**Hand-over note: visit to a catalogue maker of teaching kits**

The customer sells electronics and drone-building kits to colleges. They want a bare frame for a 5 inch FPV quadcopter, 225 mm between diagonal motors. Learners add everything else, then run the craft tied down on the bench by a cord round the inner end of each arm. Free flight isn't part of the course. Some colleges will want a dearer flying grade later, off the same drawings.

**What goes on it**
- Motors: 28 mm across, 40 g with propeller, M3 holes on 16 and 19 mm circles. Shaft end and clip stand 2.5 mm out of the base, 7 mm across. They reach 30,000 rpm and pull 15 N each.
- Propellers: 127 mm, missing each other by at least 2 mm.
- Boards: M3 on 30.5 and 20 mm squares, stacked up to 17 mm high, and a video transmitter with M2 on a 20 mm square.
- Cameras: 19 to 22 mm wide, with one M2 screw a side at mid height or two 6 mm apart. Tilt 0 to 45 degrees.
- Battery: up to 250 g under a 20 mm strap. Allow 25 N on its seat for a dropped craft.

**Limits**
- Frame no heavier than 160 g.
- It must lie assembled in the colleges' trays, 240 x 175 x 45 mm inside.
- Learners leave stray wire ends, so the frame shouldn't short a board.
- A learner must be able to change one broken arm without taking off the others. One hex key should do for all the frame's screws.

**Business**

They expect 3,000 a year. The catalogue price is to be about 49 euros, so works cost should stay under 20. They have a general workshop with machining, sheet metal, printing and moulding, and the usual suppliers for castings, plastics, rubber, finishing and fasteners.

# The design

**What the bench asks of the frame**

Each motor lifts 15 N at the end of an arm. The battery can press 25 N on its seat. Vibration reaches 500 Hz at 30,000 rpm, so screws need locking. The tray, the 160 g limit and the 20 euro cost decide most of the rest.

**Fitting four propellers into the tray**

A square layout with a 225 mm diagonal puts the motors 159 mm apart each way. With about 14.5 mm of arm beyond each axis it is 188 mm long, and the tray takes 175. I set the motors 183 mm apart across and 130 mm fore and aft. The diagonal is 224.5 mm, and 127 mm propellers pass with 3 mm between them. The frame is then about 215 mm wide and 156 mm long.

**Separate arms between two plates**

A single X-shaped bottom plate has fewer pieces, but one broken arm scraps all of it. I clamp four separate arms between a front plate below and a rear plate above. Each arm has two M3 bolts, one on the 30.5 mm board square and one 8.3 mm further out.

Two bolts that close together guide poorly. In 3.1 mm holes a slack arm can swing 0.1/8.3 rad, or 0.7 degrees. Two neighbours swinging together would use up about 1.8 of the 3 mm between propellers. So a small key sits in the middle, with a tongue running into a fork in each arm's root. It holds a slack arm to about 0.35 degrees and leaves about 2 mm. It also lines up the two plates.

The key is 7 mm thick. The arms hold the plates 5.5 mm apart and each plate has a seat 1 mm deep, so there is 7.5 mm for it. The bolts therefore clamp the arms and never the key.

**The sheet: price and stray wires against stiffness**

Aluminium conducts and is heavy. An arm is about 1,650 mm² by 5.5 mm, or 9 cm³, so four in aluminium weigh roughly 97 g against 49 g in phenolic laminate. At this thickness that alone breaks the mass limit. Woven carbon in epoxy is the stiffest choice for its weight, but it also conducts and costs several times as much per sheet. Phenolic laminate insulates and suits the cost aim, so every routed piece is phenolic. Carbon is left for the flying grade, in the same outlines and thicknesses.

The arm is where this costs something. Its highest stress is 69 mm from the motor, where it is 11.7 mm wide: 15 x 69 / (11.7 x 5.5²/6) = 18 MPa. The sheet breaks at about 120 MPa. Taking 7 GPa, a mean width of 10.5 mm and 77 mm from motor to plate edge, the tip rises 15 x 77³ / (3 x 7,000 x 146) = 2.2 mm. A 4 mm arm would rise 2.6 times as far. I accept 5.5 mm for a craft that is tied down.

**A deck for battery and boards**

The top plate stands on eight aluminium posts, 24 mm above the rear plate. A 17 mm stack, standing on nut flanges 0.8 mm high, fits under it with 6.2 mm left for the strap. The front posts start from the lower plate and are 32 mm long.

The middle post rows are 58 mm apart. With all 25 N at midspan, the 2 mm top plate carries 25 x 58/4 = 363 N mm. About 25 mm of its width is left between the windows, which gives 22 MPa and a sag of about 0.9 mm. The bottom plates see less. The rear plate rests on the arms 5.3 mm from its posts' axes, and the front plate hangs from washers about 9 mm from its posts' axes: 25 x 9 over 30 mm of 2.5 mm sheet is 7 MPa.

A 3 mm rubber pad lifts the battery 1.35 mm clear of the screw heads, and its diamond tread resists sliding.

**Holding cameras from 19 to 22 mm wide**

Two side plates stand 22.1 mm apart between the front posts. Their tabs enter slots in floor and top plate. Brackets with screws of their own would add parts. Here the shoulders stand 0.06 mm higher than the posts, so the top screws pinch the plates in place. Each has an M2 pivot hole and an arc slot of 6 mm radius over 45 degrees for the second screw. A one-screw camera uses the rear end of the slot. Narrow cameras need their own shims.

The cameras set the height of the top plate. The one-screw seat is 15.5 mm over the floor and 16.5 mm under the top plate, so a body 22 mm high can reach √(15.5² - 11²) = 10.9 mm behind its screw and still clear the floor at every tilt. With the top plate 4 mm lower and the seat 12.5 mm over the floor, it could reach only 5.9 mm. Ahead of the screw the top plate allows it √(16.5² - 11²) = 12.3 mm. A camera with two screws hangs 10.5 mm under the top plate, and its body can reach √(10.5² - 8²) = 6.8 mm ahead of them and √(21.5² - 14²) = 16.3 mm behind.

The two nose posts stand 28.4 mm apart, which leaves 22.6 mm between their sleeves. In line with the other posts they would leave 20 mm even when bare, and a 22 mm camera reaching 6.8 mm ahead of its two screws would meet them at about 12 degrees.

**How the pieces are made**

At 3,000 a year, routing needs no dedicated tools and lets a carbon grade run from the same drawings. It asks for rounded inner corners. The top plate's windows keep at least 1.1 mm radius, and the tabs and their slots have 1.1 mm reliefs so that square shoulders seat. The arms come in two hands, because the motor pocket is on one face and the root isn't symmetrical. Posts and washers are turned from aluminium 6061-T6 and anodised. The posts' sleeves are cut from bought PVC tube. The pad is moulded in EPDM, so that outline and tread come from one cavity.

**Screws, nuts and one key**

All screws are bought M3 button heads with a 2 mm socket: four 12 mm arm bolts, four 25 mm stack bolts, eight 8 mm floor screws and eight 6 mm top screws. Eight flanged nuts pressed into the rear plate save a spanner. The stack bolts stand 13 mm above their nuts, for the first board and the spacers of the next.

At 0.6 N m a bolt pulls about 0.6/(0.2 x 0.003) = 1,000 N. That puts 70 MPa under a nut's flange. Under the heads, cupped washers 8 mm across bring 57 MPa down to 24. They also take the rubbing when a learner turns the bolt.

**Wires**

Motor wires run along the arms into the open sides of the body. Slots at the waist and tail of the rear plate take 2.5 mm cable ties. The arms and front plate are notched at the waist so that a tie can pass.

The posts stand among the wires, and a scratch through the anodising would bare the aluminium. So each post wears a PVC sleeve with a 0.4 mm wall. It is 0.2 mm shorter than the post, so the screws still clamp metal. The side plates end 0.2 mm short of the sleeves on the middle posts.

**Building it and changing an arm**

Press the nuts into the rear plate, screw on its posts and slip on their sleeves. Lay the key in the front plate and hold the rear plate over it, an arm's thickness up. Slide in each arm and run its bolts up loosely, then tighten all eight crosswise. Front posts and their sleeves, side plates, top plate and pad follow. Every screw gets removable threadlocker.

To change an arm, take the board nut or spacer off its stack bolt, draw both bolts down and slide the arm out. The boards stay on the other three bolts. If they are on the 20 mm square instead, the board screw through that arm comes out too. A cable tie in the arm's notch has to be cut first.

**Check against the brief**

- Diagonal and propellers: met, 224.5 mm and 3 mm apart.
- Tray: met, about 215 x 156 x 42 mm. The 3 mm left in height must hold whatever a deeper camera and a cover under the bolt heads add.
- Mass: met, about 129 g, or 142 g in carbon.
- Thrust of 15 N: met for strength, 18 MPa in the arm.
- Tie-down cord: met for strength, as a cord beside the plates leaves that 18 MPa unchanged. Missed for staying put: the arm narrows from 14 mm at the plates to under 10 mm near the motor, so the cord can slide out under the propeller. The arm needs a stop for it, which isn't in the model yet.
- Battery load of 25 N: met, 22 MPa in the top plate, whose waist takes the 20 mm strap.
- Motors and boards: met. The 7.8 x 3 mm pocket clears shaft end and clip, and 24 mm of height takes the stack. The video transmitter has 2.2 mm holes on its 20 mm square in the rear plate's tail. The 6.2 mm left for the strap shrinks to about 5.3 mm as the top plate sags in a drop, which still clears a strap 2 mm thick.
- Cameras: met to 45 degrees at 19 to 22 mm wide, for bodies up to 22 mm high that reach no more than 10.9 mm behind and 12.3 mm ahead of a single screw, or 16.3 mm behind and 6.8 mm ahead of paired ones. Missed for a deeper body, which meets the floor or the top plate first. The brief gives no depths, so the customer has to name the deepest camera, and the heights of seat and top plate have to be worked out again if it is deeper than this. The model has no room for one yet.
- Stray wires: missed. The sheets and the posts' sleeves insulate, but screws, nuts and washers conduct. Before release they must be insulated wherever a stray wire end can reach them. What has to be worked out is a cover that lets the hex key in and the bolts draw down. Under the boards it can be about 3 mm thick before the strap runs short of room. The model doesn't have this cover yet.
- Arm change and one hex key: met for the frame's own screws. The board nut needs its own tool.
- Vibration: to be tested. With 15/2.2 = 6.8 N/mm and 40 g, an arm rings at about 66 Hz, so an unbalanced propeller will shake it near 4,000 rpm. The arm's stress at that speed has to be worked out first, from the worst unbalance allowed, and the arm made thicker if it is too high.
- Flying grade off the same drawings: sections suit it for stiffness. At 55 GPa the arm rises 0.3 mm. Its strength in a crash is still to be worked out, and so is insulation for the sheets, since carbon conducts.
- Cost under 20 euros: not costed. Phenolic sheet, routing and stock screws serve it, but the sum of material, work and bought parts has to be done before release.

The main weakness is that this grade must not be flown free. Its arms are too springy for flight control, and one breaks at about 80 N on its tip (80 x 87/59 = 118 MPa).

design.py (build123d, millimetres) builds the pieces and their assembly, and ends with product, the parts list, where each made piece names the folder of its shop programs. Its other words: bodies: what moves as one, the first standing still; joins: how the copies of a body hold; order: each copy with the way it comes from, and how far; carries: the load of its use; yearly: how many are made in a year; spec: the ratings, loads, sizes and flows of such a product.

FILE: design.py
"""Airframe of a 5 inch FPV quadcopter, 225 mm between diagonal motors. The nose points to -y.

Two bottom plates clamp four arms; a top plate on eight standoffs carries the battery.
It is sold bare: motors, boards, camera and battery are the owner's.
"""
import math

from build123d import *


LAMINATE = "3K carbon-fibre epoxy laminate"
SHOP_GRADE = "phenolic laminate"

# Sheets and levels
ARM_T = 5.5
BOTTOM_T = 2.5
TOP_T = 2
SIDE_T = 2
PAD_T = 3
KEY_T = 7
LEAD_IN = 0.3  # on the key's seats and the tabs, and as an edge break on arms, key and plates
REAR_STANDOFF_L = 24
FRONT_STANDOFF_L = REAR_STANDOFF_L + BOTTOM_T + ARM_T

# ISO 7380 M3 button head screws, class 10.9
M3, M3_PITCH, M3_HOLE = 3, 0.5, 3.2
M3_CLOSE_HOLE = 3.1  # in the arms
M2_HOLE = 2.2
HEAD_D, HEAD_H, HEAD_RIM, HEAD_TOP_D = 5.7, 1.65, 0.3, 2.6
SOCKET_AF, SOCKET_DEPTH = 2, 1.1
TOP_SCREW_L = 6
FLOOR_SCREW_L = 8
ARM_BOLT_L = 12
STACK_BOLT_L = 25  # 13 of thread stands over the nut, for the speed controller and the spacers that carry the next board

# M3 flanged press nut for carbon plate; the flange bears on the plate's full thickness
NUT_D, NUT_H = 6, 0.8
NUT_SHANK_L = 2.2
NUT_SHANK_D = 4.3  # its knurl cuts its own grooves in the laminate; drawn plain
NUT_HOLE = 4.2

# Cupped washer that spreads an arm bolt's load on the laminate
WASHER_D, WASHER_H, WASHER_FLOOR, WASHER_CUP_D, WASHER_CHAMFER = 8, 1.6, 0.8, 6, 0.3

FRONT_Z = HEAD_H + WASHER_FLOOR
ARM_Z = FRONT_Z + BOTTOM_T
REAR_Z = ARM_Z + ARM_T
DECK_Z = REAR_Z + BOTTOM_T
TOP_Z = DECK_Z + REAR_STANDOFF_L
PAD_Z = TOP_Z + TOP_T

# Standoffs; small chamfers leave each end 10 mm2 to bear on
STANDOFF_D, STANDOFF_CHAMFER = 5, 0.1
STANDOFF_THREAD_L, STANDOFF_MOUTH_D = 7, 3.1
KNURL_PITCH, KNURL_LAND = 0.8, 1  # flat-topped diamond knurl on the front four
KNURL_BLANK_D, KNURL_DEPTH = 4.9, 0.1  # the band is turned under size, and its diamonds rise to the post's diameter
STANDOFF_X = 12.5
NOSE_STANDOFF_X = 14.2  # a 22 mm camera passes between the sleeves of the front two
SLEEVE_WALL, SLEEVE_ROOM = 0.4, 0.2  # insulating sleeves, shorter than their standoffs so that the screws clamp metal
FRONT_ROWS = (-67, -28)
REAR_ROWS = (30, 68)

# Board patterns: 30.5 x 30.5 M3 and 20 x 20 flight stacks, 20 x 20 M2 video transmitter in the tail
STACK_PITCH = 30.5
SMALL_STACK_PITCH = 20
TAIL_STACK_Y = 47

# Arm: its centre line runs through stack bolt, outer bolt and motor axis
MOTOR_X, MOTOR_Y = 91.5, 65
ARM_ANGLE = math.degrees(math.atan2(MOTOR_Y - STACK_PITCH / 2, MOTOR_X - STACK_PITCH / 2))
ARM_PLACE = Location((MOTOR_X, MOTOR_Y), ARM_ANGLE)
BOLT_SPACING = 8.3
MOTOR_CIRCLES, MOTOR_HOLE = (16, 19), M3_HOLE  # 16 x 19 M3 base of 22xx and 23xx motors
POCKET_D, POCKET_DEPTH = 7.8, 3  # clears the motor's shaft end and clip
GUARD_HOLE_D, GUARD_HOLE_AT = 5.2, 12

# Arm key: a tongue runs along each arm into a fork in its root, and the key is let into both bottom plates
KEY_W, KEY_L, KEY_R = 5, 12, 1.7  # across the waist, between the crotches, at the corners
TONGUE_W, TONGUE_L = 4, 7
KEY_END_ROOM = 0.5  # the plates clamp the arms and never the key, however the sheets' thicknesses fall
KEY_SEAT_DEPTH = (KEY_T + KEY_END_ROOM - ARM_T) / 2
ROOT_GAP = 0.05  # between neighbouring roots, and round the key in the forks and seats
ROOT_W, ROOT_L = 12, 15  # how far the roots bear on each other along the two centre lines

# Outlines are lists of corners (x, y, radius). A symmetric one gives its half on the plus side.
ARM_TIP = (22.4, 0, 5.6)
ARM_FLANK = [(7.5, 10.4, 3), (0.5, 9, 16), (-8, 11.6, 4), (-21, 4.5, 28), (-69, 5.7, 60), (-86, 8.6, 10)]

FRONT_OUTLINE = [(0, -72.2, 20), (17.7, -70.3, 3.5), (16, -36.5, 28), (30.5, -20, 7), (15.5, -1, 18),
                 (31, 20, 6), (20.5, 28.5, 6), (0, 17, 6)]  # the two rear lobes lie under the arms
FRONT_WINDOWS = [[(0, -65.4, 2), (6.5, -61, 2.5), (0, -42.5, 1.6)],
                 [(0, -27.5, 2), (4.2, -25, 2), (5.8, -18.5, 2), (0, -15, 2)]]
FRONT_SIDE_WINDOWS = [[(3.8, -30, 1.5), (3.8, -40.5, 3), (10.1, -55, 1.1), (10.1, -44, 3), (7.2, -31, 1.4)]]

REAR_OUTLINE = [(0, -16.3, 3), (20.5, -29.3, 7), (31, -21, 7), (18.3, -2, 20), (29.3, 18, 4), (25.5, 25, 8),
                (15.7, 35.5, 24), (15.7, 71.8, 3.2), (4.6, 70, 1.5), (2, 65.8, 1.5)]
REAR_WINDOWS = [[(0, 22.5, 2), (5.2, 25.2, 1.5), (5.6, 29.6, 1.5), (0, 31.3, 4)],
                [(0, 46, 1.2), (6.4, 59.3, 1.5), (0, 62.3, 2)]]
REAR_SIDE_WINDOWS = [[(9.5, 53, 1.1), (10.4, 43.5, 2), (6.8, 39.3, 1.2), (3.6, 42, 1.2)]]

# Slots in the rear plate for 2.5 mm cable ties: x, y, angle
TAIL_TIE, WAIST_TIE = (6.4, 66.6, 0), (20.6, -9.3, 115)
TIE_L, TIE_W = 4, 1.5
TIE_ROOM, TIE_NOTCH_L, TIE_NOTCH_R = 0.5, 8, 1.7  # notches in the arms and the front plate under the waist slots

TOP_OUTLINE = [(0, -56.3, 9), (7.6, -59.3, 5), (9, -71, 3), (17.7, -71, 3.4), (16, -31, 60), (20.6, -14, 8),
               (19.8, 2, 60), (23.2, 17.3, 3), (16, 31.5, 25), (15.7, 71.7, 2.5), (8.4, 72.7, 2), (3.6, 66, 3)]
TOP_NOSE_WINDOW = [(0, -49.4, 20), (7.2, -50.4, 2), (8.1, -45.2, 2.5), (0, -33, 1.8)]
TOP_WINDOW_R = 1.1

# Windows that top plate and pad share
DECK_WINDOW = [(0, 19.5, 0.6), (5.9, 26.3, 1.5), (0, 42.5, 1)]
DECK_SIDE_WINDOWS = [[(4.4, -6.3, 0.6), (4.2, -24.5, 0.6), (12.7, -18, 0.6)],
                     [(12.5, -5.4, 0.6), (12.7, 7.5, 20), (15.3, 17.8, 1.5), (12.4, 22.8, 0.6), (4.7, 14.3, 2), (4.7, 1.2, 2)],
                     [(10.1, 36.8, 0.6), (10.1, 61, 3), (9.1, 65, 0.6), (4.3, 57.5, 3), (4.4, 48, 3)]]

PAD_OUTLINE = [(0, -34.3, 2), (10.5, -25.5, 2), (18, -24.6, 5), (21.1, -14, 3), (19.7, -3, 40), (20.9, 10.5, 20),
               (23.7, 17.3, 2), (19.8, 24.2, 8), (18, 28.4, 1), (8.6, 28.4, 1), (16.7, 41.5, 18), (16.3, 66.6, 1),
               (12, 67, 1), (10, 69.8, 1), (6.4, 69.8, 1), (3.4, 66, 3)]
PAD_SCREW_ROOM = 6.1
TREAD_PITCH, GROOVE_W, GROOVE_DEPTH = 1.55, 0.9, 0.25  # crossed vee grooves leave diamonds that grip the battery
TREAD_GROOVES, TREAD_Y = 65, 17

# Camera side plates; x runs aft from the middle of the bay, y up from its middle.
# They stand 22.1 apart, and the camera's screws draw them onto a 22 mm mount. A 19 or 20 mm camera goes in with its own shims.
CAMERA_W = 22
SLOT_L, SLOT_W, RELIEF_D = 5.5, 2.1, 1.1
DOG_BONE = 0.35  # a relief's centre lies this far from both faces of a square corner
SIDE_X = (CAMERA_W + SLOT_W) / 2
BAY_Y = sum(FRONT_ROWS) / 2
SIDE_L, SHOULDER_R = 32.8, 0.2
SIDE_PINCH = 0.06  # the shoulders stand over the standoffs, so that the top screws clamp each plate between top plate and floor
SIDE_H = FRONT_STANDOFF_L + SIDE_PINCH
TAB_PITCH, TAB_L, TAB_R = 24.7, SLOT_L - 0.05, 0.4
TAB_TIP = SIDE_H / 2 + TOP_T
SIDE_FRONT_NOTCH = [(-SIDE_L / 2, 7.6, 2), (-15.2, 5.5, 2)]
SIDE_EDGE_NOTCH = [(-7.4, SIDE_H / 2, 0.5), (-2.6, 12.4, 4), (2.6, 12.4, 4), (7.4, SIDE_H / 2, 0.5)]
SIDE_REAR_NOTCH = [(SIDE_L / 2, 7.6, 1), (15, 5.6, 2), (12, 5, 4), (6, 1.6, 2)]
# A camera with two M2 screws a side hangs by the upper one, 3 above its middle, and the lower one clamps its tilt in the arc slot.
# A camera with one screw at mid height goes in the slot's rear end, 16.5 under the top plate and 15.5 over the floor.
# A body 22 high tilts 45 degrees if it reaches no more than 10.9 behind and 12.3 ahead of a single screw, or 16.3 behind and 6.8 ahead of paired ones.
CAMERA_PIVOT = (-8, 5.5)
TILT_R, TILT_ANGLE = 6, 45


def both_sides(x, ys):
    return [(side * x, y) for y in ys for side in (1, -1)]


def square(pitch, y=0):
    return both_sides(pitch / 2, (y - pitch / 2, y + pitch / 2))


def on_arm(x, y):
    """A point of the frame, as the arm in the +x +y quarter has it."""
    point = (ARM_PLACE.inverse() * Pos(x, y)).position
    return point.X, point.Y


OUTER_BOLT = Vector(STACK_PITCH / 2, STACK_PITCH / 2) + Vector(BOLT_SPACING, 0).rotate(Axis.Z, ARM_ANGLE)
OUTER_BOLTS = both_sides(OUTER_BOLT.X, (-OUTER_BOLT.Y, OUTER_BOLT.Y))
STACK_BOLTS = square(STACK_PITCH)
FRONT_STANDOFFS = both_sides(NOSE_STANDOFF_X, FRONT_ROWS[:1]) + both_sides(STANDOFF_X, FRONT_ROWS[1:])
REAR_STANDOFFS = both_sides(STANDOFF_X, REAR_ROWS)
TAB_SLOTS = both_sides(SIDE_X, (BAY_Y - TAB_PITCH / 2, BAY_Y + TAB_PITCH / 2))
ARM_BOLT_HOLES = [on_arm(OUTER_BOLT.X, OUTER_BOLT.Y), on_arm(STACK_PITCH / 2, STACK_PITCH / 2)]
ARM_BOARD_HOLE = on_arm(SMALL_STACK_PITCH / 2, SMALL_STACK_PITCH / 2)
MOTOR_HOLES = [(d / 2 * math.cos(math.radians(a)), d / 2 * math.sin(math.radians(a))) for a in range(45, 360, 90) for d in MOTOR_CIRCLES]


def profile(corners, least_r=0):
    """A closed outline of straight lines, rounded at each corner."""
    with BuildSketch() as sketch:
        Polygon(*[corner[:2] for corner in corners], align=None)
        for x, y, radius in corners:
            if radius:
                fillet(sketch.vertices().sort_by_distance((x, y, 0))[0], max(radius, least_r))
    return sketch.sketch


def mirrored(corners):
    return [(-x, y, r) for x, y, r in reversed(corners) if x]


def symmetric(half, least_r=0):
    return profile(half + mirrored(half), least_r)


def windows(middle, sides, least_r=0):
    """Windows on the centre line, and pairs beside it."""
    with BuildSketch() as sketch:
        for half in middle:
            add(symmetric(half, least_r))
        for corners in sides:
            add(profile(corners, least_r))
            add(profile(mirrored(corners), least_r))
    return sketch.sketch


def tab_slots():
    """Slots for the side plates' tabs, relieved at both ends of their inner flank and in their outer corners."""
    with BuildSketch() as sketch:
        for x, y in TAB_SLOTS:
            inward = -math.copysign(1, x)
            with Locations((x, y)):
                Rectangle(SLOT_W, SLOT_L)
                with Locations((inward * SLOT_W / 2, 0)), GridLocations(0, SLOT_L - RELIEF_D, 1, 2):
                    Circle(RELIEF_D / 2)
                with Locations((inward * (DOG_BONE - SLOT_W / 2), 0)), GridLocations(0, SLOT_L - 2 * DOG_BONE, 1, 2):
                    Circle(RELIEF_D / 2)
    return sketch.sketch


def tie_notches(*places):
    """Room for a tie under a waist slot, open to the edge of the frame."""
    with BuildSketch() as sketch:
        with Locations(*places), Locations((0, TIE_W / 2 + TIE_ROOM)):
            RectangleRounded(TIE_L + 2 * TIE_ROOM, TIE_NOTCH_L, TIE_NOTCH_R, align=(Align.CENTER, Align.MAX))
    return sketch.sketch


def tie_pair(x, y, angle):
    return Location((x, y), angle), Location((-x, y), -angle)


def tongue(gap):
    """The key's corners in the +x +y quarter, gap outside it: crotch, both corners of the tongue's tip, waist."""
    along, across = Vector(1, 0).rotate(Axis.Z, ARM_ANGLE), Vector(0, -1).rotate(Axis.Z, ARM_ANGLE)
    outer = Vector(0, KEY_L / 2) + along * (TONGUE_L + gap) - across * gap
    inner = outer + across * (TONGUE_W + 2 * gap)
    crotch, waist = (tip - along * (tip.X - x) / along.X for tip, x in ((outer, 0), (inner, KEY_W / 2 + gap)))
    return [(0, crotch.Y), (outer.X, outer.Y), (inner.X, inner.Y), (waist.X, waist.Y)]


def key_outline(gap=0):
    quarter = [(x, y, KEY_R + side * gap) for (x, y), side in zip(tongue(gap), (-1, 1, 1, -1))]
    return symmetric(quarter + [(x, -y, r) for x, y, r in reversed(quarter)])


def key_seat():
    """The pocket that locates and clocks the key in a bottom plate, sunk from z = 0"""
    with BuildPart() as seat:
        extrude(key_outline(ROOT_GAP), KEY_SEAT_DEPTH, dir=(0, 0, -1))
        extrude(key_outline(ROOT_GAP + LEAD_IN), LEAD_IN, dir=(0, 0, -1), taper=45)
    return seat.part


def arm_outline():
    """The root's rounded prongs lead it onto the key's tongue"""
    seam = ROOT_GAP / 2
    crotch, outer, inner, waist = tongue(ROOT_GAP)
    fork = [(seam, crotch[1] + seam * math.tan(math.radians(ARM_ANGLE)), 1), (*outer, KEY_R + ROOT_GAP), (*inner, KEY_R + ROOT_GAP),
            (*waist, KEY_R), (waist[0], seam, 1)]
    root = [(*on_arm(x, y), r) for x, y, r in [(seam, ROOT_L, 1), *fork, (ROOT_W, seam, 1)]]
    return profile([ARM_TIP, *ARM_FLANK, *root, *[(x, -y, r) for x, y, r in reversed(ARM_FLANK)]])


def make_arm_a():
    """Rear left and front right arm, about its motor axis. Every pocket faces its motor."""
    tie_x, tie_y, tie_angle = WAIST_TIE
    with BuildPart() as arm:
        extrude(arm_outline(), ARM_T)
        extrude(tie_notches(ARM_PLACE.inverse() * Location((tie_x, -tie_y), 180 - tie_angle)), ARM_T, mode=Mode.SUBTRACT)
        with Locations(*ARM_BOLT_HOLES):
            Hole(M3_CLOSE_HOLE / 2)
        with Locations(ARM_BOARD_HOLE):
            Hole(M3_HOLE / 2)
        for place in MOTOR_HOLES:
            with Locations(place):
                Hole(MOTOR_HOLE / 2)
        with Locations((GUARD_HOLE_AT, 0)):
            Hole(GUARD_HOLE_D / 2)
        with Locations((0, 0, ARM_T)):
            Hole(POCKET_D / 2, POCKET_DEPTH)
    return arm.part


def make_arm_b():
    """Front left and rear right arm."""
    return mirror(make_arm_a(), Plane.XZ)


def make_arm_key():
    """Lines up the two bottom plates, guides the arms in and holds them to 0.35 degrees even on slack bolts"""
    with BuildPart() as key:
        extrude(key_outline(), KEY_T)
    return key.part


def make_front_plate():
    with BuildPart() as plate:
        extrude(symmetric(FRONT_OUTLINE), BOTTOM_T)
        extrude(windows(FRONT_WINDOWS, FRONT_SIDE_WINDOWS), BOTTOM_T, mode=Mode.SUBTRACT)
        extrude(tab_slots(), BOTTOM_T, mode=Mode.SUBTRACT)
        extrude(tie_notches(*tie_pair(*WAIST_TIE)), BOTTOM_T, mode=Mode.SUBTRACT)
        with Locations((0, 0, BOTTOM_T)):
            add(key_seat(), mode=Mode.SUBTRACT)
        with Locations(*OUTER_BOLTS, *STACK_BOLTS, *square(SMALL_STACK_PITCH), *FRONT_STANDOFFS):
            Hole(M3_HOLE / 2)
    return plate.part


def tie_slots():
    with BuildSketch() as sketch:
        with Locations(*tie_pair(*TAIL_TIE), *tie_pair(*WAIST_TIE)):
            SlotOverall(TIE_L, TIE_W)
    return sketch.sketch


def make_rear_plate():
    with BuildPart() as plate:
        extrude(symmetric(REAR_OUTLINE), BOTTOM_T)
        extrude(windows(REAR_WINDOWS, REAR_SIDE_WINDOWS), BOTTOM_T, mode=Mode.SUBTRACT)
        extrude(tie_slots(), BOTTOM_T, mode=Mode.SUBTRACT)
        add(key_seat(), rotation=(180, 0, 0), mode=Mode.SUBTRACT)
        with Locations(*OUTER_BOLTS, *STACK_BOLTS):
            Hole(NUT_HOLE / 2)
        with Locations(*square(SMALL_STACK_PITCH), *REAR_STANDOFFS):
            Hole(M3_HOLE / 2)
        with Locations(*square(SMALL_STACK_PITCH, TAIL_STACK_Y)):
            Hole(M2_HOLE / 2)
    return plate.part


def top_windows():
    return windows([TOP_NOSE_WINDOW, DECK_WINDOW], DECK_SIDE_WINDOWS, TOP_WINDOW_R)


def make_top_plate():
    with BuildPart() as plate:
        extrude(symmetric(TOP_OUTLINE), TOP_T)
        extrude(top_windows(), TOP_T, mode=Mode.SUBTRACT)
        extrude(tab_slots(), TOP_T, mode=Mode.SUBTRACT)
        with Locations(*FRONT_STANDOFFS, *REAR_STANDOFFS):
            Hole(M3_HOLE / 2)
    return plate.part


def side_outline():
    """Upper and lower half are alike; each tab has a relief at its roots, so that the shoulders seat."""
    shoulder = SIDE_H / 2
    upper = [*reversed(SIDE_FRONT_NOTCH), (-SIDE_L / 2, shoulder, SHOULDER_R), *SIDE_EDGE_NOTCH, (SIDE_L / 2, shoulder, SHOULDER_R), *SIDE_REAR_NOTCH]
    with BuildSketch() as sketch:
        add(profile(upper + [(x, -y, r) for x, y, r in reversed(upper)]))
        with GridLocations(TAB_PITCH, SIDE_H, 2, 2):
            RectangleRounded(TAB_L, 2 * TOP_T, TAB_R)
        with GridLocations(TAB_PITCH, SIDE_H + 2 * DOG_BONE, 2, 2), GridLocations(TAB_L + 2 * DOG_BONE, 0, 2, 1):
            Circle(RELIEF_D / 2, mode=Mode.SUBTRACT)
    return sketch.sketch


def tilt_slot():
    with BuildSketch() as sketch:
        with BuildLine():
            arc = CenterArc(CAMERA_PIVOT, TILT_R, 270 - TILT_ANGLE, TILT_ANGLE)
        SlotArc(arc, M2_HOLE)
    return sketch.sketch


def make_side_plate():
    with BuildPart() as plate:
        extrude(side_outline(), SIDE_T)
        extrude(tilt_slot(), SIDE_T, mode=Mode.SUBTRACT)
        with Locations(CAMERA_PIVOT):
            Hole(M2_HOLE / 2)
        with BuildSketch(Plane.YZ), Locations((TAB_TIP, SIDE_T), (-TAB_TIP, SIDE_T)):
            RegularPolygon(LEAD_IN, 4)
        extrude(amount=SIDE_L / 2, both=True, mode=Mode.SUBTRACT)
    return plate.part


def make_battery_pad():
    """Self-adhesive rubber pad with a diamond tread."""
    groove_length = TREAD_PITCH * TREAD_GROOVES
    with BuildPart() as pad:
        with BuildSketch():
            add(symmetric(PAD_OUTLINE))
            add(windows([DECK_WINDOW], DECK_SIDE_WINDOWS), mode=Mode.SUBTRACT)
            with Locations(*FRONT_STANDOFFS, *REAR_STANDOFFS):
                Circle(PAD_SCREW_ROOM / 2, mode=Mode.SUBTRACT)
        extrude(amount=PAD_T)
        for angle in (45, -45):
            with BuildSketch(Plane(Pos(0, TREAD_Y, PAD_T) * Rot(Z=angle) * Rot(X=90)).offset(-groove_length / 2)):
                with GridLocations(TREAD_PITCH, 0, TREAD_GROOVES, 1):
                    Polygon((0, -GROOVE_DEPTH), (GROOVE_W / 2, 0), (-GROOVE_W / 2, 0), align=None)
            extrude(amount=groove_length, mode=Mode.SUBTRACT)
    return pad.part


def standoff(length):
    """Drilled through at the tap size, M3 at both ends"""
    with BuildPart() as post:
        Cylinder(STANDOFF_D / 2, length, align=(Align.CENTER, Align.CENTER, Align.MIN))
        chamfer(post.edges().filter_by(GeomType.CIRCLE), STANDOFF_CHAMFER)
        Hole((M3 - M3_PITCH) / 2)
        with Locations(Pos(0, 0, length), Rot(180, 0, 0)):
            CounterSinkHole(M3 / 2, STANDOFF_MOUTH_D / 2, STANDOFF_THREAD_L, 90)
    return post.part


def make_front_standoff():
    # Its flank is diamond-knurled on the lathe between two plain lands, and drawn plain
    return standoff(FRONT_STANDOFF_L)


def make_rear_standoff():
    return standoff(REAR_STANDOFF_L)


def make_sleeve(standoff_length):
    """Keeps stray wire ends off a standoff"""
    with BuildPart() as sleeve:
        Cylinder(STANDOFF_D / 2 + SLEEVE_WALL, standoff_length - SLEEVE_ROOM, align=(Align.CENTER, Align.CENTER, Align.MIN))
        Hole(STANDOFF_D / 2)
    return sleeve.part


def make_load_washer():
    with BuildPart() as washer:
        Cylinder(WASHER_D / 2, WASHER_H, align=(Align.CENTER, Align.CENTER, Align.MIN))
        chamfer(washer.edges().sort_by(Axis.Z)[-1], WASHER_CHAMFER)
        with Locations((0, 0, WASHER_H)):
            CounterBoreHole(M3_HOLE / 2, WASHER_CUP_D / 2, WASHER_H - WASHER_FLOOR)
    return washer.part


def make_press_nut():
    with BuildPart() as nut:
        Cylinder(NUT_D / 2, NUT_H, align=(Align.CENTER, Align.CENTER, Align.MIN))
        Cylinder(NUT_SHANK_D / 2, NUT_SHANK_L, align=(Align.CENTER, Align.CENTER, Align.MAX))
        rims = nut.edges().filter_by(GeomType.CIRCLE).sort_by(Axis.Z)
        chamfer([rims[0], rims[-1]], 0.2)
        Hole(M3 / 2)
    return nut.part


def make_screw(length):
    tip = 0.7 * M3_PITCH
    with BuildPart() as screw:
        with BuildSketch(Plane.XZ):
            with BuildLine():
                Polyline((HEAD_TOP_D / 2, HEAD_H), (0, HEAD_H), (0, -length), (M3 / 2 - tip, -length), (M3 / 2, tip - length),
                         (M3 / 2, 0), (HEAD_D / 2, 0), (HEAD_D / 2, HEAD_RIM))
                RadiusArc((HEAD_D / 2, HEAD_RIM), (HEAD_TOP_D / 2, HEAD_H), -M3)
            make_face()
        revolve(axis=Axis.Z)
        with BuildSketch(Plane.XY.offset(HEAD_H)):
            RegularPolygon(SOCKET_AF / 2, 6, major_radius=False)
        extrude(amount=-SOCKET_DEPTH, mode=Mode.SUBTRACT)
    return screw.part


def from_below(x, y, z):
    return Location((x, y, z), (180, 0, 0))


if __name__ == "__main__":
    arm_a, arm_b, side_plate = make_arm_a(), make_arm_b(), make_side_plate()
    front_standoff, rear_standoff = make_front_standoff(), make_rear_standoff()
    front_sleeve, rear_sleeve = make_sleeve(FRONT_STANDOFF_L), make_sleeve(REAR_STANDOFF_L)
    press_nut, load_washer = make_press_nut(), make_load_washer()
    top_screw, floor_screw = make_screw(TOP_SCREW_L), make_screw(FLOOR_SCREW_L)
    arm_bolt, stack_bolt = make_screw(ARM_BOLT_L), make_screw(STACK_BOLT_L)
    side_z = ARM_Z + FRONT_STANDOFF_L / 2

    assembly = Compound(children=[
        Location((0, 0, FRONT_Z)) * make_front_plate(),  # Front plate-1
        Location((0, 0, ARM_Z - KEY_SEAT_DEPTH)) * make_arm_key(),  # Arm key-1
        Location((MOTOR_X, MOTOR_Y, ARM_Z), ARM_ANGLE) * arm_a,  # Arm A-1
        Location((-MOTOR_X, -MOTOR_Y, ARM_Z), 180 + ARM_ANGLE) * arm_a,  # Arm A-2
        Location((MOTOR_X, -MOTOR_Y, ARM_Z), -ARM_ANGLE) * arm_b,  # Arm B-1
        Location((-MOTOR_X, MOTOR_Y, ARM_Z), 180 - ARM_ANGLE) * arm_b,  # Arm B-2
        Location((0, 0, REAR_Z)) * make_rear_plate(),  # Rear plate-1
        *[Location((x, y, DECK_Z)) * press_nut for x, y in OUTER_BOLTS + STACK_BOLTS],  # Press nut
        *[from_below(x, y, FRONT_Z) * load_washer for x, y in OUTER_BOLTS + STACK_BOLTS],  # Load washer
        *[from_below(x, y, HEAD_H) * arm_bolt for x, y in OUTER_BOLTS],  # Arm bolt
        *[from_below(x, y, HEAD_H) * stack_bolt for x, y in STACK_BOLTS],  # Stack bolt
        *[Location((x, y, ARM_Z)) * front_standoff for x, y in FRONT_STANDOFFS],  # Front standoff
        *[Location((x, y, DECK_Z)) * rear_standoff for x, y in REAR_STANDOFFS],  # Rear standoff
        *[Location((x, y, ARM_Z)) * front_sleeve for x, y in FRONT_STANDOFFS],  # Front sleeve
        *[Location((x, y, DECK_Z)) * rear_sleeve for x, y in REAR_STANDOFFS],  # Rear sleeve
        *[from_below(x, y, FRONT_Z) * floor_screw for x, y in FRONT_STANDOFFS],  # Floor screw
        *[from_below(x, y, REAR_Z) * floor_screw for x, y in REAR_STANDOFFS],  # Floor screw
        *[Location((x - SIDE_T / 2, BAY_Y, side_z), (90, 90, 0)) * side_plate for x in (SIDE_X, -SIDE_X)],  # Side plate
        Location((0, 0, TOP_Z)) * make_top_plate(),  # Top plate-1
        *[Location((x, y, PAD_Z)) * top_screw for x, y in FRONT_STANDOFFS + REAR_STANDOFFS],  # Top screw
        Location((0, 0, PAD_Z)) * make_battery_pad(),  # Battery pad-1
    ])


def copies(name, last, first=1):
    return [f"{name}-{n}" for n in range(first, last + 1)]


def routed(folder):
    return {"folder": folder, "material": SHOP_GRADE, "finish": "#4a4d4c plastic"}


def anodised(folder, colour):
    return {"folder": folder, "material": "aluminium 6061-T6", "finish": colour}


def tapped_ends(length):
    return [{"male": False, "d": M3, "pitch": M3_PITCH, "from": [0, 0, start], "to": [0, 0, end]}
            for start, end in ((0, STANDOFF_THREAD_L), (length, length - STANDOFF_THREAD_L))]


def fit_arm(arm, x, y):
    """An arm slides in between the plates until its fork stops on the key. Its two bolts are run in loosely before the next comes."""
    angle = math.radians(ARM_ANGLE)
    way = [math.copysign(math.cos(angle), x), math.copysign(math.sin(angle), y), 0]
    bolts = [n for n, (bolt_x, bolt_y) in enumerate(OUTER_BOLTS + STACK_BOLTS, 1) if bolt_x * x > 0 and bolt_y * y > 0]
    return [{"put": [arm], "from": way, "travel": 45}, *[{"put": [f"@clamp bolt {n}"], "from": DOWN, "travel": 35} for n in bolts]]


def button_head(length):
    return {"bought": f"ISO7380 M3x{length}", "finish": "blackened steel"}


def pvc_sleeve(standoff_length, grams):
    return {"bought": f"PVC insulating sleeve, {STANDOFF_D} bore, {SLEEVE_WALL} wall, cut to {standoff_length - SLEEVE_ROOM:.1f}",
            "material": "PVC", "finish": "#26282a plastic", "grams": grams}


BLACK_DYE, RED_DYE = "#26282a anodised", "#c01830 anodised"
UP, DOWN = [0, 0, 1], [0, 0, -1]
ARMS = copies("Arm A", 2) + copies("Arm B", 2)
CLAMP_BOLTS = copies("Arm bolt", 4) + copies("Stack bolt", 4)
MOTORS = [(MOTOR_X, MOTOR_Y), (-MOTOR_X, -MOTOR_Y), (MOTOR_X, -MOTOR_Y), (-MOTOR_X, MOTOR_Y)]
MOTOR_THRUST = 15  # N, a 2306 motor with a 5 inch propeller at full throttle
BATTERY_LOAD = 25  # N, a 250 g battery in a 10 g pull-out

product = {
    "name": "5 inch FPV quadcopter frame, 225 mm",
    "yearly": 3000,
    "pieces": {
        "Front plate": routed("front_plate"),
        "Rear plate": routed("rear_plate"),
        "Top plate": routed("top_plate"),
        "Side plate": routed("side_plate"),
        "Arm A": routed("arm_a"),
        "Arm B": routed("arm_b"),
        "Arm key": routed("arm_key"),
        "Front standoff": {**anodised("front_standoff", BLACK_DYE), "threads": tapped_ends(FRONT_STANDOFF_L)},
        "Rear standoff": {**anodised("rear_standoff", RED_DYE), "threads": tapped_ends(REAR_STANDOFF_L)},
        "Load washer": anodised("load_washer", BLACK_DYE),
        "Battery pad": {"folder": "battery_pad", "material": "rubber EPDM", "finish": "#484c4b rubber"},
        "Press nut": {"bought": f"M3 flanged press nut for carbon plate, flange {NUT_D} x {NUT_H}, knurled shank",
                      "material": "steel", "finish": "blackened steel", "grams": 0.3,
                      "threads": [{"male": False, "d": M3, "pitch": M3_PITCH, "from": [0, 0, NUT_H], "to": [0, 0, -NUT_SHANK_L]}]},
        "Arm bolt": button_head(ARM_BOLT_L),
        "Stack bolt": button_head(STACK_BOLT_L),
        "Floor screw": button_head(FLOOR_SCREW_L),
        "Top screw": button_head(TOP_SCREW_L),
        "Front sleeve": pvc_sleeve(FRONT_STANDOFF_L, 0.3),
        "Rear sleeve": pvc_sleeve(REAR_STANDOFF_L, 0.2),
    },
    "bodies": {"frame": ["Front plate-1"]},  # one rigid body: the bare frame has no axis, drive or cable
    # The pad's glue is its adhesive back. Arm and stack bolts are tightened crosswise to 0.6 N m (70 MPa under a nut's flange),
    # the standoffs' screws to 0.4 N m (65 MPa under a post). All take medium threadlocker against the motors' vibration;
    "joins": [*[[nut, "Rear plate-1", "press"] for nut in copies("Press nut", 8)], ["Battery pad-1", "Top plate-1", "glue"],
              *[[f"{end} sleeve-{n}", f"{end} standoff-{n}", "press"] for end in ("Front", "Rear") for n in range(1, 5)]],
    "order": [
        {"group": "tail", "steps": [
            {"put": ["Rear plate-1"]},
            {"put": copies("Press nut", 8), "from": UP, "travel": 10},
            {"put": copies("Rear standoff", 4), "from": UP, "travel": 10},
            {"put": copies("Floor screw", 8, 5), "from": DOWN, "travel": 15},
            {"put": copies("Rear sleeve", 4), "from": UP, "travel": 30},
        ]},
        *[{"group": f"clamp bolt {n}", "steps": [{"put": [bolt]}, {"put": [f"Load washer-{n}"], "from": UP, "travel": 30}]}
          for n, bolt in enumerate(CLAMP_BOLTS, 1)],
        {"put": ["Front plate-1"]},
        {"put": ["Arm key-1"], "from": UP, "travel": 15},
        {"put": ["@tail"], "from": UP, "travel": 20},  # one gripper holds it on the key, an arm's thickness up, until the first arm is bolted
        *[step for arm, (x, y) in zip(ARMS, MOTORS) for step in fit_arm(arm, x, y)],
        {"put": copies("Front standoff", 4), "from": UP, "travel": 35},
        {"put": copies("Floor screw", 4), "from": DOWN, "travel": 15},
        {"put": copies("Front sleeve", 4), "from": UP, "travel": 35},
        {"put": copies("Side plate", 2), "from": UP, "travel": 35},
        {"put": ["Top plate-1"], "from": UP, "travel": 15},
        {"put": copies("Top screw", 8), "from": UP, "travel": 15},
        {"put": ["Battery pad-1"], "from": UP, "travel": 15},
    ],
    "carries": [{"on": ["Battery pad-1"], "newtons": BATTERY_LOAD}],
    "spec": {
        "grams": 142,
        "mates": [["Rear plate-1", f"holes {STACK_PITCH}"], ["Rear plate-1", f"holes {SMALL_STACK_PITCH}"]],
        "loads": [{"on": arm, "newtons": MOTOR_THRUST, "way": UP, "at": [x, y, REAR_Z]} for arm, (x, y) in zip(ARMS, MOTORS)],
    },
}
